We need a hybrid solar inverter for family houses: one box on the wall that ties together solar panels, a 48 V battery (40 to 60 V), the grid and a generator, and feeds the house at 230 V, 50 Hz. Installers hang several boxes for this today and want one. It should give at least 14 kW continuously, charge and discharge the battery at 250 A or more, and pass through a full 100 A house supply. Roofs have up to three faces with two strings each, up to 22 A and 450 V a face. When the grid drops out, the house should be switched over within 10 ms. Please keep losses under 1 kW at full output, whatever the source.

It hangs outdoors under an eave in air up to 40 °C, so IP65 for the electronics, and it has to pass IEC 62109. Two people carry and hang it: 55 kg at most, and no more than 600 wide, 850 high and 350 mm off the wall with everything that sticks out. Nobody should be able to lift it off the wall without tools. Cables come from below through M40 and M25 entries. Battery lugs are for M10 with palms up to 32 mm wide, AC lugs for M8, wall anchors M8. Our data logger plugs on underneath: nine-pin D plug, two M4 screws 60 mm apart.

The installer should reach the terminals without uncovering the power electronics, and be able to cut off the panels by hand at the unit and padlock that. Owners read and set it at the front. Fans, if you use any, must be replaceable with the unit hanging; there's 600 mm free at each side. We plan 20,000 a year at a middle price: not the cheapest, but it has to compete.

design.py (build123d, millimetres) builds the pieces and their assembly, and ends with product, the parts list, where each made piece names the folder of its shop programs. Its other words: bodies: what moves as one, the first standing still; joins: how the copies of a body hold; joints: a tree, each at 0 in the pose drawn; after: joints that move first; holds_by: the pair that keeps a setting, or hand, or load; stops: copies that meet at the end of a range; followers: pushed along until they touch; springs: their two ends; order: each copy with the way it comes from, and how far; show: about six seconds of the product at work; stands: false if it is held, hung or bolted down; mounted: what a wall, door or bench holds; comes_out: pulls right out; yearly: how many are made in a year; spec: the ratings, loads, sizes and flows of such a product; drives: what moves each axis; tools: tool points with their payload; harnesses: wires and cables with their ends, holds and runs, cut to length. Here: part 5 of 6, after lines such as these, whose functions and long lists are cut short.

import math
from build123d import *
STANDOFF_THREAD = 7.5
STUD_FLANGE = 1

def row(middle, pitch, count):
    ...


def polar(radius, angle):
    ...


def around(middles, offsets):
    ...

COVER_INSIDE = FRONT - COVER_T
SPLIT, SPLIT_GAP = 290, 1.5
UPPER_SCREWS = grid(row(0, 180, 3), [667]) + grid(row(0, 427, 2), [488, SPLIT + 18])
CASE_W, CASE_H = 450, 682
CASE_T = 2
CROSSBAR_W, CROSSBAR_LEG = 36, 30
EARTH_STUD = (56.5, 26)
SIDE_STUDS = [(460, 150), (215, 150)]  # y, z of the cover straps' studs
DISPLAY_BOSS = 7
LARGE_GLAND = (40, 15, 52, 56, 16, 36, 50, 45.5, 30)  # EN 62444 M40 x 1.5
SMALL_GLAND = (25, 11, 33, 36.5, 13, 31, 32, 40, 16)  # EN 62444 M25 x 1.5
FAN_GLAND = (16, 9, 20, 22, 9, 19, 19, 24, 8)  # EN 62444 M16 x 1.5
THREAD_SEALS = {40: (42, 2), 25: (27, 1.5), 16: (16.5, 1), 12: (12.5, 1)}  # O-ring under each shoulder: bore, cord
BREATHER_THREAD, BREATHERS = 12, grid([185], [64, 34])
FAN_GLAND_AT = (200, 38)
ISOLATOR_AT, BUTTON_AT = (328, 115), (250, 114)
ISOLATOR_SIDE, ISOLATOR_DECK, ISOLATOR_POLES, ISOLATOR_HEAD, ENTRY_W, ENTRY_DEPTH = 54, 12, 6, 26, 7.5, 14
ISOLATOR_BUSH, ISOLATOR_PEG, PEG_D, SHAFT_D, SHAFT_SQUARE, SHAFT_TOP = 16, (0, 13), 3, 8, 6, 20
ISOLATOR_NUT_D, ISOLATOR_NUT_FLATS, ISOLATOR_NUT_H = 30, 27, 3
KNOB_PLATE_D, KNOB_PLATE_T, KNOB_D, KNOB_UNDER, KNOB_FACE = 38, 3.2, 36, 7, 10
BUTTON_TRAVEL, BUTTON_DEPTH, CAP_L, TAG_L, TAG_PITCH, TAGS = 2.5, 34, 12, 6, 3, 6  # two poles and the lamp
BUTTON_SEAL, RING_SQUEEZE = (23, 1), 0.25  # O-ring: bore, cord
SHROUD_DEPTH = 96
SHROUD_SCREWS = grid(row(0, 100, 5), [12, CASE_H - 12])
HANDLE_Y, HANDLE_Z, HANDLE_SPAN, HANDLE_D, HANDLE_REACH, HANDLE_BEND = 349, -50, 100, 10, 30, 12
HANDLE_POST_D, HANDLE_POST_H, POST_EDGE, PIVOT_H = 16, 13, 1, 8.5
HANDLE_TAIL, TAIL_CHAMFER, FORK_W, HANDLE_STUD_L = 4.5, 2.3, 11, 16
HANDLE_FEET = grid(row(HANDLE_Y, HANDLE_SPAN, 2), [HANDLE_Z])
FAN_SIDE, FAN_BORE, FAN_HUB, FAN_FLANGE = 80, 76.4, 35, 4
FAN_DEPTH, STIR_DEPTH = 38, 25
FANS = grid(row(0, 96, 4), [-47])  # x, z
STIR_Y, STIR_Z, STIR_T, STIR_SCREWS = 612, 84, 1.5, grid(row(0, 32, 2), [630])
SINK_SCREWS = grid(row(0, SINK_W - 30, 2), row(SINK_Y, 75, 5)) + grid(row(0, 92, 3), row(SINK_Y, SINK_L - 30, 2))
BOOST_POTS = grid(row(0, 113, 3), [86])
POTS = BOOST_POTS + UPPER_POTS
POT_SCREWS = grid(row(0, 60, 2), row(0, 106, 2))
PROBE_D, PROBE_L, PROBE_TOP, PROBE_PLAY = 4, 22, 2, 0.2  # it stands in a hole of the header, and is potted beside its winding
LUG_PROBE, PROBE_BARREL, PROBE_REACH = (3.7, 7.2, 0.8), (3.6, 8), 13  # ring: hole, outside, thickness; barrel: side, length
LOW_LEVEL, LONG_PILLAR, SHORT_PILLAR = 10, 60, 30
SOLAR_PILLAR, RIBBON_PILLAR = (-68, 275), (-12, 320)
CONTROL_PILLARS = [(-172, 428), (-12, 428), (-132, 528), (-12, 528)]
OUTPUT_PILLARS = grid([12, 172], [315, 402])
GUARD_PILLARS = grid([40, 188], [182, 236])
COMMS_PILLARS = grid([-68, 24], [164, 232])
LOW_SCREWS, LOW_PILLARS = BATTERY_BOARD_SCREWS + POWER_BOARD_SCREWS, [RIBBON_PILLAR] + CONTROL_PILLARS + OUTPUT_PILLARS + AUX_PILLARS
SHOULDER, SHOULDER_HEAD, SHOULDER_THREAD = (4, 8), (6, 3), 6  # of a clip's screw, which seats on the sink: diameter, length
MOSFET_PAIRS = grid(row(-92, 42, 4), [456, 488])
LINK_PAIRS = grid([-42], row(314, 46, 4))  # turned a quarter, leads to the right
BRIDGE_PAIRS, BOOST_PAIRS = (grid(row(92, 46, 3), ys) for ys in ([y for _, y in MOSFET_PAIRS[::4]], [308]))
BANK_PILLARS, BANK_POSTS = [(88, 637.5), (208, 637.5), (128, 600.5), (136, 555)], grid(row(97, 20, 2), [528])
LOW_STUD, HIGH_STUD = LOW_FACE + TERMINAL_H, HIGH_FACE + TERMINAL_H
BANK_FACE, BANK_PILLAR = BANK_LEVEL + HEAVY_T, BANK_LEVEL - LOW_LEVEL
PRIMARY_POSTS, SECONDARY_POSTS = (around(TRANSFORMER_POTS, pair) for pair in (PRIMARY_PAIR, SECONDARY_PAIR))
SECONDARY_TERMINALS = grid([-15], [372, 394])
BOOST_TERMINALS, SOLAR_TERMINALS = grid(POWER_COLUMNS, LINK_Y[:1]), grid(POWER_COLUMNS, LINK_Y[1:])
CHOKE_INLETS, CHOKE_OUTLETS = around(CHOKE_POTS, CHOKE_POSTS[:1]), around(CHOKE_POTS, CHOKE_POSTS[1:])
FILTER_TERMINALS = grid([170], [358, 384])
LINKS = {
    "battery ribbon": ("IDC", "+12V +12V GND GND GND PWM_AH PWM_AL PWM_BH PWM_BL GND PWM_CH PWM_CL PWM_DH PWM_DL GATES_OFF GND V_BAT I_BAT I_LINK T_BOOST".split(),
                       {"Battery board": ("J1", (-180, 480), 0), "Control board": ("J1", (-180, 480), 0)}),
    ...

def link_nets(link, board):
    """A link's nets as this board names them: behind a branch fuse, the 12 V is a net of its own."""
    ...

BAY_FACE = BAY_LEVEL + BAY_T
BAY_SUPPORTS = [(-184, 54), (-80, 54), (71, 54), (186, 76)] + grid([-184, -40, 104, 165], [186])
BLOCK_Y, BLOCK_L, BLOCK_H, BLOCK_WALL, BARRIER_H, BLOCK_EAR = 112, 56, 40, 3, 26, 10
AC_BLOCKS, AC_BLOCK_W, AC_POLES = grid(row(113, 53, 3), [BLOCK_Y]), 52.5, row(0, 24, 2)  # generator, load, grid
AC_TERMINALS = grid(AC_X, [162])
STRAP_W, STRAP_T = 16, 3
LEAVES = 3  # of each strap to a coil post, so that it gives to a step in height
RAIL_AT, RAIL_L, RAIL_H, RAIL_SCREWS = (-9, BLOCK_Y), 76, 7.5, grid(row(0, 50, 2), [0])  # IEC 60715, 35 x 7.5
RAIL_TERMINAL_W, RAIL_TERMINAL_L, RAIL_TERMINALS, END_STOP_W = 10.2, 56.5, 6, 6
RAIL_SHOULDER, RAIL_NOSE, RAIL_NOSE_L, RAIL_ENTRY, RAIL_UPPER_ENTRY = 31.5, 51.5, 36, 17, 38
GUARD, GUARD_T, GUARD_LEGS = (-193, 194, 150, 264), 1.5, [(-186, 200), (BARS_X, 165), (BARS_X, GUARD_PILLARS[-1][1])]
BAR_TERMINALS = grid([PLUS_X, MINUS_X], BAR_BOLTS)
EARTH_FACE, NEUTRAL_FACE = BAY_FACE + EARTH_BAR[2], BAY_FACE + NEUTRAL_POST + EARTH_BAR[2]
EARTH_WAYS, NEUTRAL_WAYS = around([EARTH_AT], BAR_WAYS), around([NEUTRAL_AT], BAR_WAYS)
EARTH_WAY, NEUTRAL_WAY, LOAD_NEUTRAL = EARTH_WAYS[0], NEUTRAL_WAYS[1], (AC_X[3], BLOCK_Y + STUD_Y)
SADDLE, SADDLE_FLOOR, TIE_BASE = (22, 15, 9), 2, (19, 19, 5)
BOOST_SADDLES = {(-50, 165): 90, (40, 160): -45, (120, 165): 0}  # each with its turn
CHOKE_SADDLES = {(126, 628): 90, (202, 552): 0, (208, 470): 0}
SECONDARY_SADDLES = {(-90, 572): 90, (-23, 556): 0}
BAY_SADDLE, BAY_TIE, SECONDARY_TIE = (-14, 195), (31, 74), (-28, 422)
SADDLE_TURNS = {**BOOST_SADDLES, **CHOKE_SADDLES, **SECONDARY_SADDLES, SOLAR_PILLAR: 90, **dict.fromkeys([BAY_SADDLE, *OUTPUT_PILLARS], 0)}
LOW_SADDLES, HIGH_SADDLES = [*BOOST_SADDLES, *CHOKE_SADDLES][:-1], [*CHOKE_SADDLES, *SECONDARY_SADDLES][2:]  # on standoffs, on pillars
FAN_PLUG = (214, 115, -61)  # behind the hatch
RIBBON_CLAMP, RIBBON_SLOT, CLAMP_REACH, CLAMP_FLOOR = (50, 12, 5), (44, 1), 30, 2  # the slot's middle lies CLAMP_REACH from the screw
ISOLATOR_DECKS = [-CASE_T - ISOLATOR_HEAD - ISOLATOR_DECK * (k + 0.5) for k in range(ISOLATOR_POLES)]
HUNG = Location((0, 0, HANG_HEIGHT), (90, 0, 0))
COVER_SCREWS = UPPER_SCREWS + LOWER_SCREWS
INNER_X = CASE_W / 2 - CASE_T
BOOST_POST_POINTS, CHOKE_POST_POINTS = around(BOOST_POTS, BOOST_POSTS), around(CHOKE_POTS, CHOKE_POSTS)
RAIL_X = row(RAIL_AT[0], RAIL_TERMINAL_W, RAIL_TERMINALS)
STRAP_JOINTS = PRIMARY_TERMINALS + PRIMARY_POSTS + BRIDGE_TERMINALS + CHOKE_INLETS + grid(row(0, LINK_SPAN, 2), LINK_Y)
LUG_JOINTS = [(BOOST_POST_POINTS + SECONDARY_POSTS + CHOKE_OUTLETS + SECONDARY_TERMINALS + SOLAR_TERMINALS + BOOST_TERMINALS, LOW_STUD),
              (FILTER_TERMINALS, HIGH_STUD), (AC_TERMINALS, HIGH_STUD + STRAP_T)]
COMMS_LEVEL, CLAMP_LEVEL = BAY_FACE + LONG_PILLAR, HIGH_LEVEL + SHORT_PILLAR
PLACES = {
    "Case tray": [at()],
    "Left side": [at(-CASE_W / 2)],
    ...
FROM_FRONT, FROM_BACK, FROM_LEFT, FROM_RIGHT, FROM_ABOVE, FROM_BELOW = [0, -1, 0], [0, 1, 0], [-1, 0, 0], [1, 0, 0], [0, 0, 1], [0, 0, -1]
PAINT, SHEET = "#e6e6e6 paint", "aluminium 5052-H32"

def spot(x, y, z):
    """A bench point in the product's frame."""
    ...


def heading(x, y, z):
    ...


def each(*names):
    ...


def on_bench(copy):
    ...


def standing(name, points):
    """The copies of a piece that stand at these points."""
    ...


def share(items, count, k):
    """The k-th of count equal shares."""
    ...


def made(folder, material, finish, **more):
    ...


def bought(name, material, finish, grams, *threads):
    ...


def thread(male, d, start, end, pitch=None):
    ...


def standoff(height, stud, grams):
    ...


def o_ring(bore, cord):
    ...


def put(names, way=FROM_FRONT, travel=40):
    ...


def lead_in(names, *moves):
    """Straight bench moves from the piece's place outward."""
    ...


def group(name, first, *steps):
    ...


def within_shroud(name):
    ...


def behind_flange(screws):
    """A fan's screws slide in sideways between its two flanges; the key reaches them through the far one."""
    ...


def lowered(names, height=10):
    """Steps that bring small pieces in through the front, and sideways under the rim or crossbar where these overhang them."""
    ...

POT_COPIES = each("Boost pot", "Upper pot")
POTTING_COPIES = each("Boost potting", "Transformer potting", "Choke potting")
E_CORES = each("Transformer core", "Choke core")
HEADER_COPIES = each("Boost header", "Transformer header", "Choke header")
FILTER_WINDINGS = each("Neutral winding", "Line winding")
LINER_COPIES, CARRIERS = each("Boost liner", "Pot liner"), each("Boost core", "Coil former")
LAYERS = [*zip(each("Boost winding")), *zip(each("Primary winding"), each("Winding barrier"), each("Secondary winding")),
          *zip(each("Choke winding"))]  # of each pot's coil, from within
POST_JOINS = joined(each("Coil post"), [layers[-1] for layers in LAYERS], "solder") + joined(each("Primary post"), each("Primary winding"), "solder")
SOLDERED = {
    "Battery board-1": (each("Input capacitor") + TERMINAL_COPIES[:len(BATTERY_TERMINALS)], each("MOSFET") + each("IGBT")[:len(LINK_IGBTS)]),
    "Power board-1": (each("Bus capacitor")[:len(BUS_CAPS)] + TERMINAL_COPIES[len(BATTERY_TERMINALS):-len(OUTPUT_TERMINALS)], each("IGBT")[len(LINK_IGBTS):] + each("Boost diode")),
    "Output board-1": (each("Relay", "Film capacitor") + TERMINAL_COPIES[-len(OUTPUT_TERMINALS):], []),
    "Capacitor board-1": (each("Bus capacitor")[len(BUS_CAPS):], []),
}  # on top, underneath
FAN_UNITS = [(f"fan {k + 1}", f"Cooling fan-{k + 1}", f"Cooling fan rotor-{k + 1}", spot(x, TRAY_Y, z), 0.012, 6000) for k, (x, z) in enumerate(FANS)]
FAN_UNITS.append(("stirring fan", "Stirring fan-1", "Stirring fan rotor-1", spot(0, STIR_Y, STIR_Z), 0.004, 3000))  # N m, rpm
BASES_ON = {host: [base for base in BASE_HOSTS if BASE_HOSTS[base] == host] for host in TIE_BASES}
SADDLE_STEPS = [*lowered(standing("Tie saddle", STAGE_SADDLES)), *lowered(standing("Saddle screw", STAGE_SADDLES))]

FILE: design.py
def fork_angle(reach):
    """How far a handle leans past the square until it lies on an edge of its post, this far from the pin."""
    return round(math.degrees(math.acos(HANDLE_D / 2 / math.hypot(FORK_W / 2, reach)) - math.atan2(reach, FORK_W / 2)), 1)


HANDLES = {"left handle": FROM_LEFT, "right handle": FROM_RIGHT}
HANDLE_SWING = [-fork_angle(HANDLE_POST_D / 2), 90 + fork_angle(HANDLE_POST_H - PIVOT_H)]
DETENTS = [(k + 1, k // 2 + 1, out, foot) for k, (out, foot) in enumerate((out, foot) for out in HANDLES.values() for foot in HANDLE_FEET)]  # with their handle


def in_post(out, foot, z):
    return spot(out[0] * (CASE_W / 2 + z), *foot)


def handle_steps(k):
    """Springs and balls go into the posts, which are pinned to the handle; the angle takes its nuts."""
    name, out = list(HANDLES.items())[k]
    posts, inward = (2 * k + 1, 2 * k + 2), [-v for v in out]
    return [*[group(f"post {n}", [f"Handle post-{n}"], put([f"Detent spring-{n}"], out), put([f"Detent ball-{n}"], out)) for n in posts],
            group(name, [f"Handle-{k + 1}"], *[step for n, end in zip(posts, (FROM_BELOW, FROM_ABOVE)) for step in (put([f"@post {n}"], inward), put([f"Handle pin-{n}"], end))]),
            group(f"angle {k + 1}", [f"Backing angle-{k + 1}"], put(each("Angle nut")[k::2], FROM_BACK, SHROUD_DEPTH))]


def posts_of(*windings):
    return [post for post, winding, _ in POST_JOINS if winding in windings]


def coil_steps(k):
    """Each layer is wound on the one before. The windings' ends are soldered into the posts in a jig, and the header then goes over these."""
    n = k - len(BOOST_POTS)
    halves = [put([E_CORES[2 * n]], FROM_ABOVE), put([E_CORES[2 * n + 1]], FROM_BELOW)] if n >= 0 else []
    return [group(f"wound coil {k + 1}", [CARRIERS[k]], *[{"put": [layer], "in_place": "wound"} for layer in LAYERS[k]], put(posts_of(*LAYERS[k]))),
            group(f"coil {k + 1}", [f"@wound coil {k + 1}"], *halves, put([HEADER_COPIES[k]]), put([f"Winding sensor-{k + 1}"]))]


def pot_steps(k):
    screws = around([POTS[k]], POT_SCREWS)
    return [*coil_steps(k),
            group(f"pot {k + 1}", [POT_COPIES[k]], put([LINER_COPIES[k]], travel=80), put([f"@coil {k + 1}"], travel=80),
                  {"put": [POTTING_COPIES[k]], "in_place": "poured"}, put([f"Pot gasket-{k + 1}"])),
            put([f"@pot {k + 1}"], FROM_BACK), *lowered(standing("Earthing washer", screws)), *lowered(standing("Pot screw", screws))]


def stage_steps(board, pairs, aside):
    """The board lies face down in a jig, which sets the transistors' backs in one plane. They are soldered by machine before the tall parts go on,
    and the stage is inspected and tested before it goes into the case."""
    name, (on_top, underneath) = board.lower()[:-2], SOLDERED[board]
    return [group(name, [board], *[put(parts, FROM_BACK) for parts in (standing("Clip holder", pairs), standing("Device clip", pairs), underneath)], put(on_top)),
            lead_in(["@" + name], (0, 0, 40), (aside, 109, 0), (0, 0, 160))]


def bolted(points):
    return [*lowered(standing("Joint washer", points)), *lowered(standing("Joint screw", points))]


def cover_steps(name, cover, gasket, k, screws, *inside):
    return [group(name, [cover], put([f"Cover stiffener-{k}", f"Bonding stud-{k + 2}"], FROM_BACK), *inside[:1],
                  put(each("Screw cup")[screws]), *inside[1:], put([gasket], FROM_BACK),
                  put([f"Bonding washer-{k + 2}"], FROM_BACK), put([f"Bonding nut-{k + 2}"], FROM_BACK)),
            put(["@" + name], travel=60), put(each("Cover screw")[screws])]


ORDER = [
    # The welded case and its pressed-in fasteners
    {"put": ["Case tray-1"]}, put(["Left side-1"], FROM_LEFT), put(["Right side-1"], FROM_RIGHT), put(["Crossbar-1"]),
    put(each("Bonding stud")[:2], FROM_LEFT),
    *[lead_in([nut], (0, 0, -35), (-x / 5, (CASE_H / 2 - y) / 5 if abs(y - SPLIT) > CROSSBAR_W else 60, 0), (0, 0, 75)) for nut, (x, y) in zip(each("Blind nut"), COVER_SCREWS)],
    put(each("Blind standoff", "Earth stud"), FROM_BACK), put(["Tray ledge-1"], FROM_BACK),
    put(each("Logger clinch nut"), FROM_ABOVE),
    # The air chamber
    *[step for k in range(len(POTS)) for step in pot_steps(k)],
    group("sink", ["Heat sink-1"], put(["Sink gasket-1", "Insulating sheet-1"]), put(each("Sink pillar", "Sink sensor")), put(each("Sensor washer")), put(each("Sensor screw"))),
    put(["@sink"], FROM_BACK, 110), *lowered(standing("Earthing washer", SINK_SCREWS)), *lowered(each("Sink screw")),
    put(["Rear gland seal-1"], FROM_BACK), put(["Rear gland-1"], FROM_BACK), *lowered(["Rear locknut-1"]),
    *handle_steps(0), *handle_steps(1),
    group("shroud", ["Shroud-1"], put(["Tray ledge-2"], travel=SHROUD_DEPTH),
          *[lead_in(share(each("Shroud nut")[:len(SHROUD_SCREWS)], 2, k), (0, 0, -10), (0, way * 25, 0), (0, 0, 30)) for k, way in enumerate((1, -1))],
          put(each("Shroud nut")[len(SHROUD_SCREWS):], travel=SHROUD_DEPTH), lead_in(each("Tray nut"), (-20, 0, 0), (0, 0, SHROUD_DEPTH)),
          put(["Hanger-1"], FROM_BACK, 60), *within_shroud("Ear plate"), *within_shroud("Side washer"), *within_shroud("Hanger screw"),
          *[step for k, (name, out) in enumerate(HANDLES.items(), 1) for step in
            (put(["@" + name], out), lead_in([f"@angle {k}"], (-40 * out[0], 0, 0), (0, 0, SHROUD_DEPTH)))], *within_shroud("Post nut"),
          put(each("Foot"), FROM_BACK), put(each("Foot screw"), FROM_BACK)),
    put(["@shroud"], FROM_BACK, 110), *lowered(each("Sealing washer")), *lowered(each("Shroud screw")),
    # Fittings of the underside
    put(["Logger plate-1"], FROM_BELOW), put(each("Logger screw"), FROM_BELOW),
    group("logger port", ["Logger board-1"], put(["Logger socket-1"], FROM_BELOW), put(["Logger gasket-1"], FROM_BELOW)),
    lead_in(["@logger port"], (0, 55, 0), (0, 0, 190)), lead_in(each("Logger nut"), (0, 55, 0), (0, 0, 190)),
    put(each("Large gland seal", "Small gland seal", "Breather seal"), FROM_BELOW),
    put(each("Breather"), FROM_BELOW), put(each("Breather nut"), FROM_ABOVE, 20),
    *[step for size in ("Small", "Large") for gland, nut in list(zip(each(f"{size} gland"), each(f"{size} locknut")))[::-1]
      for step in (put([gland], FROM_BELOW), put([nut], FROM_ABOVE, 25))],
    put(each("Gland plug"), FROM_BELOW),
    *[lead_in(bases, inward, (0, 60, 0), (0, 0, 150)) for bases, inward in
      ((BASES_ON["Right side"], (-45, 0, 0)), (BASES_ON["Left side"], (45, 0, -15)), (BASES_ON["Case tray"][:1], (0, 10, 0)))], *lowered(BASES_ON["Case tray"][1:]),
    # The power stages come down on their pillars with the transistors on the greased pads; the clips are then drawn down through the boards' access holes
    lead_in(each("Ceramic pad", "Wide ceramic pad"), (0, 0, 40), (0, 100, 0), (0, 0, 160)),
    *stage_steps("Battery board-1", MOSFET_PAIRS + LINK_PAIRS, 25), *stage_steps("Power board-1", BRIDGE_PAIRS + BOOST_PAIRS, 0),
    *lowered(standing("Board screw", LOW_SCREWS)), *lowered(standing("Long pillar", LOW_PILLARS), LONG_PILLAR), *lowered(each("Device screw")),
    *lowered(standing("Short pillar", HIGH_SADDLES) + standing("Wire pillar", [SOLAR_PILLAR]), SHORT_PILLAR), *lowered(BASES_ON["Battery board"]),
    *[step for k in range(LEAVES) for step in lowered(share(each("Primary strap"), LEAVES, k) + share(each("Choke strap"), LEAVES, k))],
    *lowered(each("Bus link", "Blocking capacitor")), *bolted(STRAP_JOINTS), *SADDLE_STEPS,
    *bolted(BOOST_POST_POINTS + BOOST_TERMINALS + SECONDARY_POSTS + SECONDARY_TERMINALS + CHOKE_OUTLETS),
    # The wiring bay
    put(standing("Short pillar", BAY_SUPPORTS)),
    group("bay", ["Bay plate-1"], put(each("Earth bar nut"), FROM_BACK), put(["Rail-1"]), put(each("Rail screw")),
          *[put([part], FROM_RIGHT, RAIL_L + 10) for part in ["End stop-1", *each("Rail terminal"), "End stop-2"]],
          put(standing("Short pillar", GUARD_PILLARS)[::2] + standing("Long pillar", COMMS_PILLARS) + BASES_ON["Bay plate"]),
          put(standing("Tie saddle", [BAY_SADDLE])), put(standing("Saddle screw", [BAY_SADDLE])),
          put(each("DC terminal block", "AC terminal block")), put(each("Block screw")), put(each("DC stud", "AC stud")),
          put(each("Bar insulator", "Neutral insulator")), put(each("Insulator bolt", "Insulator screw"), FROM_BACK),
          put(each("Earth bar", "Neutral bar")), put(each("Bar foot screw"))),
    put(["@bay"], travel=160), put(each("Bay screw")), put(standing("Terminal washer", EARTH_WAYS)), put(standing("Terminal screw", EARTH_WAYS)),
    *lowered(["Earth washer-1"]), *lowered(["Earth nut-1"]),
    group("minus bar", ["Minus bar-1"], put(["Sensor shield-1"], travel=110)),
    put(["Fuse bar-1"], travel=110), lead_in(["@minus bar"], (0, 0, 36), (0, 228, 0), (0, 0, 140)), lead_in(["Plus bar-1"], (0, 0, 60), (0, 110, 0), (0, 0, 110)),
    put(each("Bar fixing screw")[:2]), *bolted(BAR_TERMINALS),
    put(["Fuse-1"], travel=110), put(each("Bar washer")), put(each("Bar bolt")), put(each("DC washer")), put(each("DC nut")),
    # The side controls. The isolator takes its wires on the bench, as the crossbar later covers its lower screws
    group("isolator", ["Isolator-1", "Isolator shaft-1"], put(["Isolator seal-1"], FROM_LEFT)), lead_in(["@isolator"], (60, 0, 0), (0, 20, 0), (0, 0, 100)),
    put(["Lock eye-1"], FROM_LEFT), put(["Knob plate-1"], FROM_LEFT), put(["Isolator nut-1"], FROM_LEFT), put(["Knob-1"], FROM_LEFT), put(["Knob screw-1"], FROM_LEFT),
    *bolted(SOLAR_TERMINALS),
    group("button", ["Button-1", "Button ring-1", "Button cap-1"], put(["Button seal-1"], FROM_RIGHT)),
    put(["@button"], FROM_LEFT), put(["Button nut-1"], FROM_RIGHT),
    # The upper boards
    group("filter coil", ["Filter core-1"], {"put": FILTER_WINDINGS, "in_place": "wound"}, put(each("Filter pin"), FROM_BACK)),
    group("filter choke", ["Filter base-1"], put(["@filter coil"])),
    group("output board", ["Output board-1"], put(SOLDERED["Output board-1"][0]), put(["@filter choke"])),
    lead_in(["@output board"], (0, 0, 24), (0, 170, 0), (0, 0, 102)), put(standing("Long pillar", GUARD_LEGS) + each("Supply pillar"), travel=20), put(each("Guard pillar"), travel=20),
    put(each("AC bar"), travel=110), put(each("Bar fixing screw")[2:]), *bolted(AC_TERMINALS), put(["Neutral link-1"], travel=110),
    put(standing("Terminal washer", NEUTRAL_WAYS)), put(standing("Terminal screw", NEUTRAL_WAYS)),
    put(each("AC washer")), put(each("AC nut")), *bolted(FILTER_TERMINALS),
    put(["Mains supply board-1"], travel=70), put(standing("Short pillar", GUARD_PILLARS)[1::2]),
    put(standing("Wire pillar", OUTPUT_PILLARS), travel=120), *lowered(standing("Tie saddle", OUTPUT_PILLARS)), put(standing("Saddle screw", OUTPUT_PILLARS), travel=120),
    *lowered(each("Bank pillar", "Bank post"), BANK_PILLAR), group("capacitor bank", ["Capacitor board-1"], put(SOLDERED["Capacitor board-1"][0])),
    lead_in(["@capacitor bank"], (0, 0, 30), (-25, -32, 0), (0, 0, 120)), *lowered(each("Bank screw")), *bolted(BANK_POSTS),
    put(each("Control board", "Auxiliary board", "Comms board"), travel=120), *lowered(each("Board screw")[len(LOW_SCREWS):]),
    *lowered(standing("Short pillar", [RIBBON_PILLAR]), SHORT_PILLAR), *lowered(["Ribbon clamp-1"]), *lowered(["Clamp screw-1"]),
    group("stirring fan", ["Fan bracket-1"], put(each("Fan nut")[-4:], FROM_ABOVE), put(list(FAN_UNITS[-1][1:3]), FROM_BELOW), *behind_flange(each("Fan screw")[-4:])),
    put(["@stirring fan"], travel=180), put(each("Bracket screw"), travel=20),
    *[lead_in(each(name)[:2], (-32, 0, 0), (0, 0, 60)) for name in ("Bonding washer", "Bonding nut")], put(["Guard-1"], travel=60), put(each("Guard screw"), travel=25),
    # The fan tray, once its cable hangs in the air chamber
    group("fan tray", ["Fan tray-1"], put(each("Fan nut")[:-4], FROM_ABOVE),
          *[put(list(unit[1:3]), FROM_BELOW, 130) for unit in FAN_UNITS[:-1]], *behind_flange(each("Fan screw")[:-4]), put(BASES_ON["Fan tray"], travel=SHROUD_DEPTH)),
    put(["@fan tray"], FROM_RIGHT, CASE_W + 20), put(each("Tray screw"), FROM_RIGHT),
    # Covers, and the wall
    group("display", ["Display board-1"], *[put(list(pair)) for pair in zip(each("Key switch"), each("Key stem"))], put(["Screen-1"]), put(["Screen gasket-1"])),
    *cover_steps("upper cover", "Upper cover-1", "Upper gasket-1", 1, slice(len(UPPER_SCREWS)), put(each("Display boss"), FROM_BACK),
                 put(each("Lamp lens", "Alarm lens"), FROM_BACK), put(["@display"], FROM_BACK), put(each("Display screw"), FROM_BACK), put(["Overlay-1"])),
    *cover_steps("wiring cover", "Wiring cover-1", "Wiring gasket-1", 2, slice(len(UPPER_SCREWS), None)),
    lead_in(["Wall bracket-1"], (0, -52, 0), (0, 0, -40)),  # on site the bracket is anchored first and the unit is lowered onto it
]


# ---------------------------------------------------------------- Wiring

TO_LEFT, TO_RIGHT, TO_FOOT, TO_HEAD, TO_COVER = (-1, 0, 0), (1, 0, 0), (0, -1, 0), (0, 1, 0), (0, 0, 1)
STAGES_IN, BOARDS_IN = SADDLE_STEPS[-1]["put"][0], "Bracket screw-1"
STRINGS = [(f"PV{n}{pole}", colour) for n in (1, 2, 3) for pole, colour in (("+", "red"), ("-", "black"))]
STRING_AMPS, BUS_AMPS, OUTPUT_AMPS = 26, 40, 69.6
SENSOR_WIRE = "AWG26 PTFE 600 V"


def wire_end(copy, by, point, out, across=None, **more):
    return {"on": copy, "by": by, "at": spot(*point), "out": heading(*out), **({"row": heading(*across)} if across else {}), **more}


def lug(point, out, **more):
    """A ring lug under the screw of a coil post or board terminal."""
    face = next(z for points, z in LUG_JOINTS if point in points)
    return wire_end((standing("Coil post", [point]) or standing("Board terminal", [point]))[0], "ring M5", (*point, face), out, TO_COVER, **more)


def plug(link, board, leaves=None, **more):
    return {"board": f"{board}-1", "ref": LINKS[link][2][board][0], **({"exit": heading(*leaves)} if leaves else {}), **more}


def tie(copy, shift, along):
    return {"tie": copy, "at": spot(*(a + b for a, b in zip(on_bench(copy), shift))), "along": heading(*along)}


def pillar_tie(point, shift):
    return tie(standing("Long pillar", [point])[0], shift, TO_COVER)


def saddle_tie(point, rise):
    return tie(standing("Tie saddle", [point])[0], (0, 0, SADDLE[2] + rise), (*polar(1, SADDLE_TURNS[point] - 90), 0))


def breakout(point, along):
    return {"at": spot(*point), "along": heading(*along)}


def run(*stations, **how):
    """Ends and holds by name, free lengths, and the bench points that the wires are led past."""
    return {"via": [spot(*station) if isinstance(station, tuple) else station for station in stations], **how}

def harness(name, after, ends, runs, holds=None, **conductors):
    return {"name": name, "after": after, "ends": ends, "holds": holds or {}, "runs": runs, **conductors}


def boost_harness(n, way, lengths):
    """To a tracker's choke and back, between the string capacitors and under the bay plate."""
    terminals, posts = share(BOOST_TERMINALS, 3, n - 1), share(BOOST_POST_POINTS, 3, n - 1)
    ends = {f"board{k}": lug(terminals[k], (side, -4, 0)) for k, side in enumerate((1, -1))} | {f"post{k}": lug(posts[k], TO_HEAD) for k in (0, 1)}
    lanes = row((terminals[0][0] + terminals[1][0]) / 2, 6, 2)
    runs = [run(f"board{k}", lengths[k], (lanes[k], 210, 25), *way[k], "saddle", lengths[2 + k], f"post{k}") for k in (0, 1)]
    return harness(f"Boost {n}", STAGES_IN, ends, runs, {"saddle": saddle_tie(list(BOOST_SADDLES)[n - 1], 5)},
                   wires=[[f"PV{n}_{net}", f"board{k}.1", f"post{k}.1", "6 mm2 orange silicone", STRING_AMPS] for k, net in enumerate(("CHOKE", "SWITCH"))])


def isolator_entry(k, way):
    y, z = ISOLATOR_AT
    return wire_end("Isolator-1", "ferrule", (-CASE_W / 2 - ISOLATOR_DECKS[k], y + way * (ISOLATOR_SIDE / 2 - 4), z), (0, way, 0))


def solar_harnesses():
    """From the rail terminals to the isolator's lower entries, and from its upper ones back under it to the power board."""
    poles = range(len(STRINGS))
    wires = [[net, f"from{k}.1", f"to{k}.1", f"6 mm2 {colour} silicone", STRING_AMPS] for k, (net, colour) in enumerate(STRINGS)]
    entry = (BLOCK_Y + RAIL_TERMINAL_L / 2, BAY_FACE + RAIL_H + RAIL_ENTRY)
    rail = {f"from{k}": wire_end(f"Rail terminal-{k + 1}", "ferrule", (RAIL_X[k], *entry), TO_HEAD) for k in poles}
    inlet = harness("Solar inlet", "Knob screw-1", {**rail, **{f"to{k}": isolator_entry(k, -1) for k in poles}},
                    [*[run(f"from{k}", length, "saddle") for k, length in enumerate((58, 54, 53, 54, 57, 62))],
                     run("saddle", 135, (-30, 245, 72), "spread", cover="ties"),
                     *[run("spread", length, f"to{k}") for k, length in enumerate((125, 113, 100, 87, 75, 64))]],
                    {"saddle": saddle_tie(BAY_SADDLE, 8), "spread": breakout((-88, 266, 102), (-4, 0, 1))}, wires=wires)
    outlet = harness("Solar outlet", "Knob screw-1", {**{f"from{k}": isolator_entry(k, 1) for k in poles}, **{f"to{k}": lug(SOLAR_TERMINALS[k], TO_HEAD) for k in poles}},
                     [*[run(f"from{k}", length, (-180 + 9 * k, 383, 94), "gather") for k, length in enumerate((110, 105, 100, 100, 100, 105))],
                      run("gather", 130, (-130, 285, 62), "saddle", 65, "spread0", 77, "spread1", cover="ties"),
                      *[run(f"spread{k // 3}", length, (SOLAR_TERMINALS[k][0] - 8, 310, 34), f"to{k}") for k, length in enumerate((76, 100, 120, 68, 90, 115))]],
                     {"gather": breakout((-155, 335, 72), TO_FOOT), "saddle": saddle_tie(SOLAR_PILLAR, 8), "spread0": breakout((-8, 292, 56), (2, 1, 0)),
                      "spread1": breakout((62, 314, 52), TO_RIGHT)}, wires=wires)
    return [inlet, outlet]


def secondary_harness():
    """From the first secondary's start and the second's end to the bus side of the battery board."""
    first, both = SECONDARY_SADDLES
    ends = {"start": lug(SECONDARY_POSTS[0], (1, -2, 0)), "end": lug(SECONDARY_POSTS[-1], (1, -1, 0)),
            "leg C": lug(SECONDARY_TERMINALS[0], (-1, 2, 0)), "leg D": lug(SECONDARY_TERMINALS[1], (-2, 3, 0))}
    return harness("Secondaries", STAGES_IN, ends,
                   [run("start", 97, "first", 85, "both", 142, "base", 42, (-32, 396, 24), "leg C"), run("end", 60, "both"), run("base", 21, "leg D")],
                   {"first": saddle_tie(first, 3.5), "both": saddle_tie(both, 6),
                    "base": tie(BASES_ON["Battery board"][0], (0, 0, TIE_BASE[2] + 6), TO_FOOT)},
                   wires=[[net, f"{a}.1", f"{b}.1", "10 mm2 white silicone", BUS_AMPS] for net, a, b in (("SEC_C", "start", "leg C"), ("SEC_D", "end", "leg D"))])


def choke_harness():
    """From the two output chokes along the right wall to the filter."""
    first, upper, lower = CHOKE_SADDLES
    ends = {"choke L": lug(CHOKE_OUTLETS[0], (2, 1, 0), mm2=25), "choke N": lug(CHOKE_OUTLETS[1], (3, -4, 0), mm2=25),  # DIN 46234, size 5-25
            **{f"filter {pole}": lug(point, (3, 1, 0), mm2=25, after="@output board") for pole, point in zip("LN", FILTER_TERMINALS)}}
    return harness("Chokes", STAGES_IN, ends,
                   [run("choke L", 55, "first", 135, (190, 618, 30), "upper", 92, "lower", 135, (209, 420, 76), (208, 385, 86), "filter L"),
                    run("choke N", 57, "upper"), run("lower", 106, (203, 425, 84), "filter N")],
                   {"first": saddle_tie(first, 4.7), "upper": saddle_tie(upper, 8), "lower": saddle_tie(lower, 8)},
                   wires=[[net, f"choke {pole}.1", f"filter {pole}.1", f"25 mm2 {colour} silicone", OUTPUT_AMPS]
                          for net, pole, colour in (("FILTER_L_IN", "L", "brown"), ("FILTER_N", "N", "blue"))])


def earth_wire(name, after, a, b, section, *way):
    return harness(name, after, {"a": a, "b": b}, [run("a", *way, "b")], wires=[["PE", "a.1", "b.1", f"{section} mm2 green-yellow flex"]])


def cover_strap(name, k, *way):
    """It hangs free, so that its far lug goes under the cover's nut while the cover is held off."""
    case, cover = f"Bonding stud-{k}", f"Bonding stud-{k + 2}"
    return earth_wire(name, BOARDS_IN, wire_end(case, "ring M4", (INNER_X - STUD_FLANGE, *SIDE_STUDS[k - 1]), TO_FOOT, TO_LEFT),
                      wire_end(cover, "ring M4", (*on_bench(cover)[:2], COVER_INSIDE - STUD_FLANGE), TO_LEFT, (0, 0, -1)), 2.5, *way)


def wire_nets(link, a, b):
    return [near if near == far else f"{near}>{far}" for near, far in zip(link_nets(link, a), link_nets(link, b))]


def ribbon(link, exits, *way, after=BOARDS_IN, holds=None, **how):
    _, nets, boards = LINKS[link]
    ends = {name: plug(link, board, leaves, keyed=f"labelled {link}") for name, board, leaves in zip("ab", boards, exits)}
    if after != BOARDS_IN:
        ends["b"]["after"] = BOARDS_IN
    cores = [[name, str(pin), str(pin), "grey" if pin > 1 else "red", 0.5 if net in ("+12V", "+5V", "GND") else 0.01]
             for pin, (net, name) in enumerate(zip(nets, wire_nets(link, *boards)), 1)]
    return harness(link.capitalize(), after, ends, [run("a", *way, "b", **how)], holds, cables=[{"kind": f"ribbon {len(nets)}-way", "from": "a", "to": "b", "cores": cores}])


def leads(link, size, colours, amps):
    """A wire from each pin of a link that is in use to the same pin of its other end."""
    used = [(pin, net) for pin, net in enumerate(link_nets(link, next(iter(LINKS[link][2]))), 1) if net]
    return [[net, f"a.{pin}", f"b.{pin}", f"{size} {colour}", amps] for (pin, net), colour in zip(used, colours.split())]


def mains_tap(k, link):
    """A short sleeved pair from a port's two bars up to its fuse on the mains supply board."""
    line, *_, neutral = LINKS[link][1]
    x = AC_BLOCKS[k][0]
    ends = {pole: wire_end(bar, "ring M5", (*point, HIGH_STUD + STRAP_T), TO_HEAD, TO_COVER)
            for pole, bar, point in zip("LN", share(each("AC bar"), 3, k), share(AC_TERMINALS, 3, k))}
    return harness(link.capitalize(), "Neutral link-1", {**ends, "plug": plug(link, "Mains supply board", keyed=f"labelled {link}", after=BOARDS_IN)},
                   [run("L", 34, "pair"), run("N", 34, "pair"), run("pair", 64, (x, 164, 142), "plug", cover="sleeve")], {"pair": breakout((x, 174, 110), (0, -2, 1))},
                   wires=[[line, "L.1", "plug.1", "AWG18 600 V brown", 0.4], [neutral, "N.1", "plug.4", "AWG18 600 V blue", 0.4]])


def jumper(link, size, colours, amps, *way, after=BOARDS_IN, holds=None, **how):
    a, b = LINKS[link][2]
    return harness(link.capitalize(), after, {"a": plug(link, a), "b": plug(link, b, after=BOARDS_IN)}, [run("a", *way, "b", **how)], holds,
                   wires=leads(link, size, colours, amps))


def sensor_lead(copy):
    place = HUNG.inverse() * PLACES[copy.rpartition("-")[0]][int(copy.rpartition("-")[2]) - 1]
    if copy.startswith("Winding"):
        return wire_end(copy, "lead", (*on_bench(copy)[:2], PROBE_TOP), TO_COVER, TO_RIGHT)
    mouth = tuple(round(v, 1) for v in (place * Pos(0, PROBE_REACH, PROBE_BARREL[0] / 2)).position)
    return wire_end(copy, "lead", mouth, TO_HEAD if mouth[1] > place.position.Y else TO_FOOT, TO_RIGHT)


def sensor_harness(link, copy, *way, after=BOARDS_IN):
    """A temperature sensor's own sleeved leads and plug."""
    board, = LINKS[link][2]
    return harness(link.capitalize(), after, {"a": sensor_lead(copy), "b": plug(link, board, keyed=f"labelled {link}")}, [run("a", *way, "b", cover="sleeve")],
                   wires=leads(link, SENSOR_WIRE, "black black", 0.001))


def boost_sensor_harness():
    """From the three boost chokes along the back wall to the battery board, which joins them in series."""
    ends = {f"sensor{n}": sensor_lead(f"Winding sensor-{n}") for n in (1, 2, 3)}
    holds = {f"wall{k}": tie(base, (0, 0, TIE_BASE[2] + 2), way) for k, (base, way) in enumerate(zip(BASES_ON["Case tray"][1:], (TO_LEFT, TO_LEFT, TO_HEAD, TO_HEAD)), 1)}
    return harness("Boost sensors", STAGES_IN, {**ends, "plug": plug("boost sensors", "Battery board", fitted_in_place=True)},
                   [run("sensor3", 90, (98, 70, 20), (72, 66, 12), "wall1", 100, "wall2", 125, (-80, 64, 10), (-140, 52, 10), "wall3", 100, "wall4", 75, (-137, 208, 33), "plug", cover="sleeve"),
                    run("sensor2", 75, (-14, 64, 20), "wall2", cover="sleeve"), run("sensor1", 85, (-124, 64, 20), (-148, 54, 13), "wall3", cover="sleeve")], holds,
                   wires=[[net, f"sensor{k // 2 + 1}.{k % 2 + 1}", f"plug.{k + 1}", f"{SENSOR_WIRE} black", 0.001] for k, net in enumerate(LINKS["boost sensors"][1])])


def button_harness():
    """One pole and the lamp go to the controller; the other pole switches the battery's own supply."""
    ends = {"a": wire_end("Button-1", "solder", (BUTTON_DEPTH + TAG_L - CASE_W / 2, *BUTTON_AT), TO_RIGHT, TO_HEAD, pitch=TAG_PITCH),
            "b": plug("button", "Control board"), "c": plug("battery enable", "Battery board")}
    return harness("Button", BOARDS_IN, ends,
                   [run("a", 100, (-172, 250, 135), "wall1", 108, "wall2", 120, (-165, 425, 125), "b", cover="sleeve"),
                    run("wall2", 115, "wall3", 110, (-211, 518, 85), "c", cover="sleeve")],
                   {f"wall{k}": tie(base, (TIE_BASE[2] + 2.4, 0, 0), TO_HEAD) for k, base in enumerate(BASES_ON["Left side"], 1)},
                   wires=[*leads("button", "AWG24", "white black red blue", 0.02),
                          *[[net, f"a.{TAGS - 2 + pin}", f"c.{pin}", "AWG24 orange", 0.02] for pin, net in enumerate(LINKS["battery enable"][1], 1)]])


def fan_lead(copy, middle, y, angle):
    """The leads leave the round of the frame, between its flanges."""
    dx, dz = polar(1, angle)
    return wire_end(copy, "lead", (middle[0] + dx * FAN_SIDE / 2, y, middle[1] + dz * FAN_SIDE / 2), (dx, 0, dz), TO_HEAD)


def fan_harnesses():
    """The cable's gland is tightened before the shroud goes on. Its sealed plug lies behind the hatch, and is reached with the tray drawn out a hand's width."""
    nets = LINKS["cooling fans"][1]
    colours = "red pink brown orange yellow green black blue grey violet white tan".split()
    feed = harness("Fan cable", "Rear locknut-1", {"a": plug("cooling fans", "Auxiliary board", fitted_in_place=True, after=BOARDS_IN),
                                                   "b": wire_end("Fan tray-1", "Deutsch 12", FAN_PLUG, TO_FOOT, TO_COVER, mates="Fan leads.plug", after="@fan tray")},
                   [run("a", 125, (190, 480, 124), "wall1", 127, "wall2", 109, "wall3", 94, "wall4", 140, (204, 46, 50), "gland", 78, "b")],
                   {**{f"wall{k}": tie(base, (-TIE_BASE[2] - 4.2, 0, 0), TO_FOOT) | {"after": BOARDS_IN} for k, base in enumerate(BASES_ON["Right side"], 1)},
                    "gland": {"by": "Rear gland-1", "at": spot(*FAN_GLAND_AT, -FAN_GLAND[5]), "along": FROM_BACK}},
                   cables=[{"kind": "12x0.34 cable", "d": FAN_GLAND[-1], "from": "a", "to": "b",
                            "cores": [[net, str(pin), str(pin), colours[pin - 1], 0.01 if "TACH" in net else 1] for pin, net in enumerate(nets, 1)]}])
    ends = {f"fan{k}": fan_lead(f"Cooling fan-{k}", middle, 176, angle) for k, (middle, angle) in enumerate(zip(FANS, (-45, -45, -45, -135)), 1)}
    wires = [[net, f"fan{k}.{pin}", f"plug.{nets.index(net) + (k if net == 'GND' else 1)}", f"AWG22 {colour}", amps] for k in (1, 2, 3, 4)
             for pin, (net, colour, amps) in enumerate((("GND", "black", 1), (f"FAN{k}+", "red", 1), (f"TACH{k}", "yellow", 0.01)), 1)]
    left, middle, right = (tie(base, (0, 0, TIE_BASE[2] + rise), TO_RIGHT) for base, rise in zip(BASES_ON["Fan tray"], (1.8, 2.5, 3.4)))
    tray = harness("Fan leads", BASES_ON["Fan tray"][0], {**ends, "plug": wire_end("Fan tray-1", "Deutsch 12", FAN_PLUG, TO_HEAD, TO_COVER, mates="Fan cable.b")},
                   [run("fan1", 70, (-96, 152, -83), "left", 98, "middle", 98, "right", 120, "plug"), run("fan2", 70, (0, 152, -83), "middle"),
                    run("fan3", 70, (93, 152, -83), "right"), run("fan4", 70, (99, 152, -83), "right")], {"left": left, "middle": middle, "right": right}, wires=wires)
    return [feed, tray]


HARNESSES = [
    *solar_harnesses(),
    boost_harness(1, [[(10, 185, 24)], [(25, 182, 24)]], (130, 150, 130, 95)),
    boost_harness(2, [[], []], (105, 110, 100, 70)),
    boost_harness(3, [[], []], (80, 85, 80, 72)),
    secondary_harness(),
    choke_harness(),
    earth_wire("Case earth", "Bay screw-1", wire_end("Earth bar-1", "ring M6", (*EARTH_WAY, EARTH_FACE), TO_FOOT, TO_COVER),
               wire_end("Earth stud-1", "ring M6", (*EARTH_STUD, CASE_T), (-4, -1, 0), TO_COVER), 16, 110, (-15, 22, 32)),
    cover_strap("Upper cover strap", 1, 195, (188, 417, 146), (115, 410, 153)),
    cover_strap("Wiring cover strap", 2, 320, (208, 150, 155), (160, 125, 160), (100, 95, 160)),
    ribbon("battery ribbon", (TO_LEFT, TO_LEFT), 85, (-200, 480, 55), after=STAGES_IN),
    ribbon("power ribbon", (TO_LEFT, TO_FOOT), 172, (0, 352, 24), (0, 352, 62), (-42, 352, 62), (-42, 400, 62), (-42, 410, 85), after=STAGES_IN, dressed=True),
    ribbon("output ribbon", (TO_LEFT, TO_FOOT), 155, (-90, 370, 86), dressed=True),
    ribbon("comms ribbon", (TO_HEAD, TO_FOOT), 90, "clamp", 140, (-42, 410, 108),
           holds={"clamp": {"by": "Ribbon clamp-1", "along": heading(*TO_HEAD), "row": heading(*TO_RIGHT),
                            "at": spot(RIBBON_PILLAR[0] - CLAMP_REACH, RIBBON_PILLAR[1], CLAMP_LEVEL + CLAMP_FLOOR + RIBBON_SLOT[1] / 2)}}),
    ribbon("display ribbon", (TO_HEAD, TO_HEAD), 195, (-32, 572, 126), (-32, 603, 148)),  # a free loop: a hand reaches its plug under the lifted cover
    jumper("battery tap", "AWG18", "red orange black", 3, 90, (-50, 432, 44), (-22, 434, 38), "pillar", 95, (15, 433, 66), (32, 436, 100), after=STAGES_IN,
           holds={"pillar": pillar_tie(CONTROL_PILLARS[1], (0, 6, 38))}, cover="twisted"),
    jumper("bus tap", "AWG18 600 V", "red black", 0.4, 110, (160, 433, 60), (150, 434, 98), after=STAGES_IN, cover="sleeve"),
    *[mains_tap(k, f"{port} tap") for k, port in enumerate(("generator", "load", "grid"))],
    jumper("precharge", "AWG20 600 V", "red black", 0.4, 110, (160, 285, 134), "saddle1", 89, "saddle2", 90,
           holds={f"saddle{k}": saddle_tie(point, 3) for k, point in enumerate(OUTPUT_PILLARS[1::2], 1)}, cover="sleeve"),
    jumper("mains supply", "AWG22", "red black white black", 1.8, 85, (24, 285, 132), "saddle1", 89, "saddle2", 80,
           holds={f"saddle{k}": saddle_tie(point, 3) for k, point in enumerate(OUTPUT_PILLARS[::2], 1)}, cover="sleeve"),
    jumper("control supply", "AWG18", "red black", 3, 50, (0, 478, 103)),
    jumper("fan signals", "AWG26", "blue black yellow yellow yellow yellow yellow white", 0.01, 50, (0, 503, 98)),
    jumper("logger", "AWG26", "red white green black", 0.2, 80, (120, 26, 68), "wall", 105, (45, 25, 60), "plate", 110, (31.5, 110, 55), (31, 145, 58),
           "pillar", 75, (24, 156, 116),
           holds={"wall": tie(BASES_ON["Case tray"][0], (0, TIE_BASE[2] + 2, 0), TO_LEFT), "plate": tie(BASES_ON["Bay plate"][0], (0, 0, TIE_BASE[2] + 2), TO_HEAD),
                  "pillar": pillar_tie(COMMS_PILLARS[1], (0, -6, 40))}, cover="sleeve"),
    button_harness(),
    boost_sensor_harness(),
    sensor_harness("lower sink sensor", "Sink sensor-1", 130, (0, 416, 16), (0, 420, 60), (0, 428, 85), (-7, 438, 97)),
    sensor_harness("upper sink sensor", "Sink sensor-2", 130, (0, 464, 16), (0, 462, 60), (1, 460, 88), (-6, 459, 98)),
    sensor_harness("left transformer sensor", "Winding sensor-4", 170, (-163, 618, 50), (-163, 550, 98)),
    sensor_harness("right transformer sensor", "Winding sensor-5", 175, (-55, 620, 55), (-58, 550, 98)),
    sensor_harness("left choke sensor", "Winding sensor-6", 75, (66, 550, 36), after=STAGES_IN),
    sensor_harness("right choke sensor", "Winding sensor-7", 90, (181, 552, 32), (183, 527, 38), after=STAGES_IN),
    harness("Stirring fan", BOARDS_IN, {"a": fan_lead("Stirring fan-1", (0, STIR_Z), STIR_Y - STIR_DEPTH / 2, 30), "b": plug("stirring fan", "Auxiliary board")},
            [run("a", 90, (64, 578, 112), "b", cover="twisted")], wires=leads("stirring fan", "AWG26", "black red yellow", 0.2)),
    *fan_harnesses(),
]

product = {
    "name": "16 kW single-phase hybrid solar inverter",
    "yearly": 20000,
    "pieces": {
        "Case tray": made("case_tray", SHEET, PAINT),
        "Left side": made("left_side", SHEET, PAINT),
        "Right side": made("right_side", SHEET, PAINT),
        "Crossbar": made("crossbar", SHEET, PAINT),
        "Blind nut": bought("self-clinching blind nut M5", "stainless steel 304", "stainless steel", 4, thread(False, 5, -1.4, 10.2)),
        "Blind standoff": bought("self-clinching blind standoff M4 x 10", "stainless steel 304", "stainless steel", 2.4, thread(False, 4, LOW_LEVEL, LOW_LEVEL - STANDOFF_THREAD)),
        "Earth stud": {"bought": "STUD M6x16"},
        "Earth washer": bought("conical lock washer DIN 6796 M6", "spring steel", "zinc steel", 1.4),
        "Earth nut": {"bought": "ISO4032 M6"},
        "Bonding stud": bought("earthing weld stud M4 x 8, aluminium", "aluminium 5052-H32", "aluminium", 0.4, thread(True, 4, STUD_FLANGE, 8)),
        "Bonding washer": bought("toothed lock washer DIN 6797 A4.3", "spring steel", "zinc steel", 0.1),
        "Bonding nut": {"bought": "ISO4032 M4"},
        "Upper cover": made("upper_cover", SHEET, PAINT),
        "Wiring cover": made("wiring_cover", SHEET, PAINT),
        "Cover stiffener": made("cover_stiffener", SHEET, PAINT),
        "Screw cup": made("screw_cup", "stainless steel 304", PAINT),
        "Cover screw": {"bought": "ISO4762 M5x12", "finish": "stainless steel"},
        "Upper gasket": made("upper_gasket", "foam", "black rubber"),
        "Wiring gasket": made("wiring_gasket", "foam", "black rubber"),
        "Overlay": made("overlay", "PET", "#cdd1d0 plastic"),
        "Lamp lens": made("lamp_lens", "PC", "#58b030 plastic"),
        "Alarm lens": made("lamp_lens", "PC", "white plastic"),
        "Display boss": bought("tapped weld stud M3, 6 x 7, aluminium", "aluminium 5052-H32", "aluminium", 0.4, thread(False, 3, DISPLAY_BOSS, 1)),
        "Display board": made("display_board", "FR4", "green"),
        "Display screw": {"bought": "ISO7045 M3x6"},
        "Screen": bought("colour touch display module 3.8 inch, 3.3 V 0.6 W", "glass", "#f8fafc plastic", 60),
        "Screen gasket": made("screen_gasket", "foam", "black rubber"),
        "Key switch": bought("tactile switch 6 x 6 x 9.5, through-hole, 1.6 N", "PA6", "black plastic", 0.25),
        "Key stem": bought("tactile switch 6 x 6 x 9.5, through-hole, 1.6 N", "acetal (POM)", "grey plastic", 0.09),
        "Shroud": made("shroud", SHEET, PAINT),
        "Shroud nut": {"bought": "CLINCH M5", "finish": "stainless steel"},
        "Sealing washer": bought("bonded sealing washer M5", "stainless steel 304", "stainless steel", 0.4),
        "Shroud screw": {"bought": "ISO4762 M5x10", "finish": "stainless steel"},
        "Hanger": made("hanger", "structural steel S355", PAINT),
        "Ear plate": made("ear_plate", "galvanised steel DX51D", "zinc steel"),
        "Side washer": {"bought": "ISO7089 M5", "finish": "stainless steel"},
        "Hanger screw": {"bought": "ISO4017 M5x8", "finish": "stainless steel"},
        "Wall bracket": made("wall_bracket", "galvanised steel DX51D", "zinc steel"),
        "Foot": made("foot", "steel DC01", PAINT),
        "Foot screw": {"bought": "ISO4762 M5x10", "finish": "stainless steel"},
        "Handle": made("handle", "stainless steel 304", "stainless steel"),
        "Handle post": made("handle_post", "stainless steel 304", "stainless steel"),
        "Handle pin": bought("slotted spring pin ISO 8752 4 x 16, heavy duty, stainless", "stainless steel 304", "stainless steel", 0.93),
        "Detent ball": {"bought": "BALL 3", "finish": "stainless steel"},
        "Detent spring": made("detent_spring", "stainless steel 304", "stainless steel"),
        "Backing angle": made("backing_angle", "galvanised steel DX51D", "zinc steel"),
        "Angle nut": {"bought": "CLINCH M5", "finish": "stainless steel"},
        "Post nut": {"bought": "ISO7040 M8", "finish": "stainless steel"},
        "Isolator": bought("DC isolator switch 6-pole 50 A 600 V, 90 degrees, snap action, IP66", "PA6-GF30 V0", "dark grey plastic", 330, thread(True, ISOLATOR_BUSH, 0, KNOB_UNDER - 0.5, 1)),
        "Isolator shaft": bought("DC isolator switch 6-pole 50 A 600 V, 90 degrees, snap action, IP66", "stainless steel 304", "stainless steel", 14, thread(False, 3, SHAFT_TOP, SHAFT_TOP - 8)),
        "Isolator seal": made("isolator_seal", "rubber EPDM", "black rubber"),
        "Isolator nut": bought("round panel nut M16 x 1", "stainless steel 304", "stainless steel", 11.5, thread(False, ISOLATOR_BUSH, 0, ISOLATOR_NUT_H, 1)),
        "Knob plate": made("knob_plate", "PA6-GF30", "black plastic"),
        "Lock eye": made("lock_eye", "stainless steel 304", "stainless steel"),
        "Knob": made("knob", "PA6-GF30", "black plastic"),
        "Knob screw": {"bought": "ISO7045 M3x8", "finish": "stainless steel"},
        "Button": bought("panel push button 22 mm, latching, two poles, 5 A, lit 12 V, bezel 28", "stainless steel 304", "stainless steel", 32, thread(True, 22, 0, -20, 1)),
        "Button ring": bought("panel push button 22 mm, latching, two poles, 5 A, lit 12 V, bezel 28", "PC", "#20b4e0 plastic", 1.6),
        "Button cap": bought("panel push button 22 mm, latching, two poles, 5 A, lit 12 V, bezel 28", "stainless steel 304", "stainless steel", 6),
        "Button seal": o_ring(*BUTTON_SEAL),
        "Button nut": bought("panel nut M22 x 1", "brass C360", "nickel", 4, thread(False, 22, 0, 3, 1)),
        "Large gland": bought("cable gland M40 x 1.5 with blanking plug, nylon, IP68", "PA6", "black plastic", 80, thread(True, 40, 0, -LARGE_GLAND[1], 1.5)),
        "Large gland seal": o_ring(*THREAD_SEALS[40]),
        "Large locknut": bought("gland locknut M40 x 1.5", "PA6", "black plastic", 8, thread(False, 40, 0, 7, 1.5)),
        "Gland plug": bought("cable gland M40 x 1.5 with blanking plug, nylon, IP68", "PA6", "black plastic", 9),
        "Small gland": bought("cable gland M25 x 1.5 with membrane seal, nylon, IP68", "PA6", "black plastic", 30, thread(True, 25, 0, -SMALL_GLAND[1], 1.5)),
        "Small gland seal": o_ring(*THREAD_SEALS[25]),
        "Small locknut": bought("gland locknut M25 x 1.5", "PA6", "black plastic", 3, thread(False, 25, 0, 6, 1.5)),
        "Rear gland": bought("cable gland M16 x 1.5, nylon, IP68", "PA6", "black plastic", 8, thread(True, 16, 0, -FAN_GLAND[1], 1.5)),
        "Rear gland seal": o_ring(*THREAD_SEALS[16]),
        "Rear locknut": bought("gland locknut M16 x 1.5", "PA6", "black plastic", 1.3, thread(False, 16, 0, 5, 1.5)),
        "Breather": bought("membrane vent plug M12 x 1.5, IP68", "PA6", "black plastic", 2.5, thread(True, BREATHER_THREAD, 0, -10, 1.5)),
        "Breather seal": o_ring(*THREAD_SEALS[BREATHER_THREAD]),
        "Breather nut": bought("gland locknut M12 x 1.5", "PA6", "black plastic", 0.8, thread(False, BREATHER_THREAD, 0, 5, 1.5)),
        "Logger plate": made("logger_plate", SHEET, PAINT),
        "Logger clinch nut": {"bought": "CLINCH M3", "finish": "stainless steel"},
        "Logger screw": {"bought": "ISO10642 M3x12", "finish": "stainless steel"},
        "Logger gasket": made("logger_gasket", "foam", "black rubber"),
        "Logger board": made("logger_board", "FR4", "green"),
        "Logger socket": bought("D-sub 9 socket, upright, sealed", "mild steel S235", "nickel", 9),
        "Logger nut": {"bought": "ISO4032 M3"},
        "Heat sink": made("heat_sink", "aluminium 6063-T6", "aluminium"),
        "Sink gasket": made("sink_gasket", "foam", "black rubber"),
        "Earthing washer": bought("toothed lock washer DIN 6797 A4.3", "spring steel", "zinc steel", 0.1),
        "Sink screw": {"bought": "ISO4762 M4x8", "finish": "zinc steel"},
        "Insulating sheet": made("insulating_sheet", "PET", "white plastic"),
        "Fan tray": made("fan_tray", SHEET, PAINT),
        "Tray ledge": made("tray_ledge", "aluminium 6063-T6", PAINT),
        "Tray nut": {"bought": "CLINCH M4", "finish": "stainless steel"},
        "Tray screw": {"bought": "ISO7045 M4x8", "finish": "stainless steel"},
        "Cooling fan": bought("axial fan with brushless motor 80 x 80 x 38, 12 V 12 W, 130 m3/h, IP68", "PBT-GF30", "black plastic", 120),
        "Cooling fan rotor": bought("axial fan with brushless motor 80 x 80 x 38, 12 V 12 W, 130 m3/h, IP68", "PBT-GF30", "dark grey plastic", 55),
        "Fan bracket": made("fan_bracket", "galvanised steel DX51D", "zinc steel"),
        "Bracket screw": {"bought": "ISO7045 M4x8"},
        "Stirring fan": bought("axial fan with brushless motor and tachometer 80 x 80 x 25, 12 V 2.2 W, 64 m3/h", "PBT-GF30", "black plastic", 43.5),
        "Stirring fan rotor": bought("axial fan with brushless motor and tachometer 80 x 80 x 25, 12 V 2.2 W, 64 m3/h", "PBT-GF30", "dark grey plastic", 30),
        "Fan screw": {"bought": "ISO4762 M4x8", "finish": "stainless steel"},
        "Fan nut": {"bought": "CLINCH M4", "finish": "stainless steel"},
        "Boost pot": made("boost_pot", "aluminium A380", "aluminium"),
        "Upper pot": made("upper_pot", "aluminium A380", "aluminium"),
        "Pot gasket": made("pot_gasket", "foam", "black rubber"),
        "Boost liner": made("boost_liner", "silicone", "grey rubber"),
        "Pot liner": made("pot_liner", "silicone", "grey rubber"),
        "Pot screw": {"bought": "ISO4762 M4x8", "finish": "zinc steel"},
        "Boost core": made("boost_core", "powder core iron", "black plastic"),  # a low-loss iron-silicon-aluminium powder
        "Boost winding": made("boost_winding", "copper winding", "copper"),
        "Boost potting": made("boost_potting", "cast polyurethane", "dark grey plastic"),
        "Coil former": made("coil_former", "insulation winding", "#d8b820 plastic"),
        "Transformer core": made("transformer_core", "ceramic ferrite MnZn", "dark grey"),
        "Primary winding": made("primary_winding", "copper winding", "copper"),
        "Winding barrier": made("winding_barrier", "insulation winding", "#d8b820 plastic"),
        "Secondary winding": made("secondary_winding", "copper winding", "copper"),
        "Transformer potting": made("transformer_potting", "cast polyurethane", "dark grey plastic"),
        "Choke core": made("choke_core", "powder core iron", "dark grey"),  # iron-silicon powder, permeability 40, saturating at 1.6 T: 20 W a pair at 20 kHz
        "Choke winding": made("choke_winding", "copper winding", "copper"),
        "Choke potting": made("choke_potting", "cast polyurethane", "dark grey plastic"),
        "Boost header": made("boost_header", "PBT-GF30 V0", "black plastic"),
        "Transformer header": made("transformer_header", "PBT-GF30 V0", "black plastic"),
        "Choke header": made("choke_header", "PBT-GF30 V0", "black plastic"),
        "Winding sensor": bought("PTC winding sensor DIN 44081, 130 C, in a ceramic sleeve 4 x 22 tested at 4 kV, with leads", "ceramic Al2O3", "white", 0.9),
        "Coil post": made("coil_post", "copper ETP", "tin"),
        "Primary post": made("primary_post", "copper ETP", "tin"),
        "Blocking capacitor": bought("film capacitor with lugs 30 uF 400 V, 50 A at 40 kHz, 57.5 x 45 x 30", "PP", "#3c78b4 plastic", 100),
        "Sink pillar": standoff(LOW_LEVEL, 6, 3.4),
        "Sink sensor": bought("ring lug NTC temperature sensor 10 k for M3, with leads", "copper ETP", "tin", 1),
        "Sensor washer": bought("ribbed conical lock washer M3, 5.5 x 0.45", "spring steel", "zinc steel", 0.06),
        "Sensor screw": {"bought": "ISO7045 M3x6"},
        "Ceramic pad": made("ceramic_pad", "ceramic Al2O3", "white"),
        "Wide ceramic pad": made("wide_ceramic_pad", "ceramic Al2O3", "white"),
        "MOSFET": bought("MOSFET TO-247, 100 V 2 milliohm, 10 W lost", "epoxy moulding compound", "black plastic", 6),
        "IGBT": bought("IGBT TO-247, 650 V 75 A, 22 W lost", "epoxy moulding compound", "black plastic", 6),  # the battery board's eight lose 27 W at 48 V and 36 W at 40 V
        "Boost diode": bought("SiC diode TO-247, 650 V 40 A, 16 W lost", "epoxy moulding compound", "black plastic", 6),
        "Clip holder": made("clip_holder", "PPS-GF40", "black plastic"),
        "Device clip": made("device_clip", "stainless spring steel 301", "stainless steel", flexible=True),
        "Device screw": bought("socket shoulder screw M3 x 6, shoulder 4 x 8, head 6 x 3", "stainless steel 304", "stainless steel", 1.7, thread(True, 3, 0, -SHOULDER_THREAD)),
        "Battery board": made("battery_board", "FR4", "green"),
        "Power board": made("power_board", "FR4", "green"),
        "Input capacitor": bought("electrolytic capacitor 1600 uF 80 V, 18 x 40, ripple 5.6 A at 125 C", "aluminium 1050-H14", "#30241e plastic", 15),
        "Bus capacitor": bought("snap-in electrolytic capacitor 470 uF 550 V, 35 x 50, ripple 2.3 A at 100 Hz and 105 C", "aluminium 1050-H14", "#30241e plastic", 68),
        "Capacitor board": made("capacitor_board", "FR4", "green"),
        "Bank pillar": standoff(BANK_PILLAR, 6, 14.2),
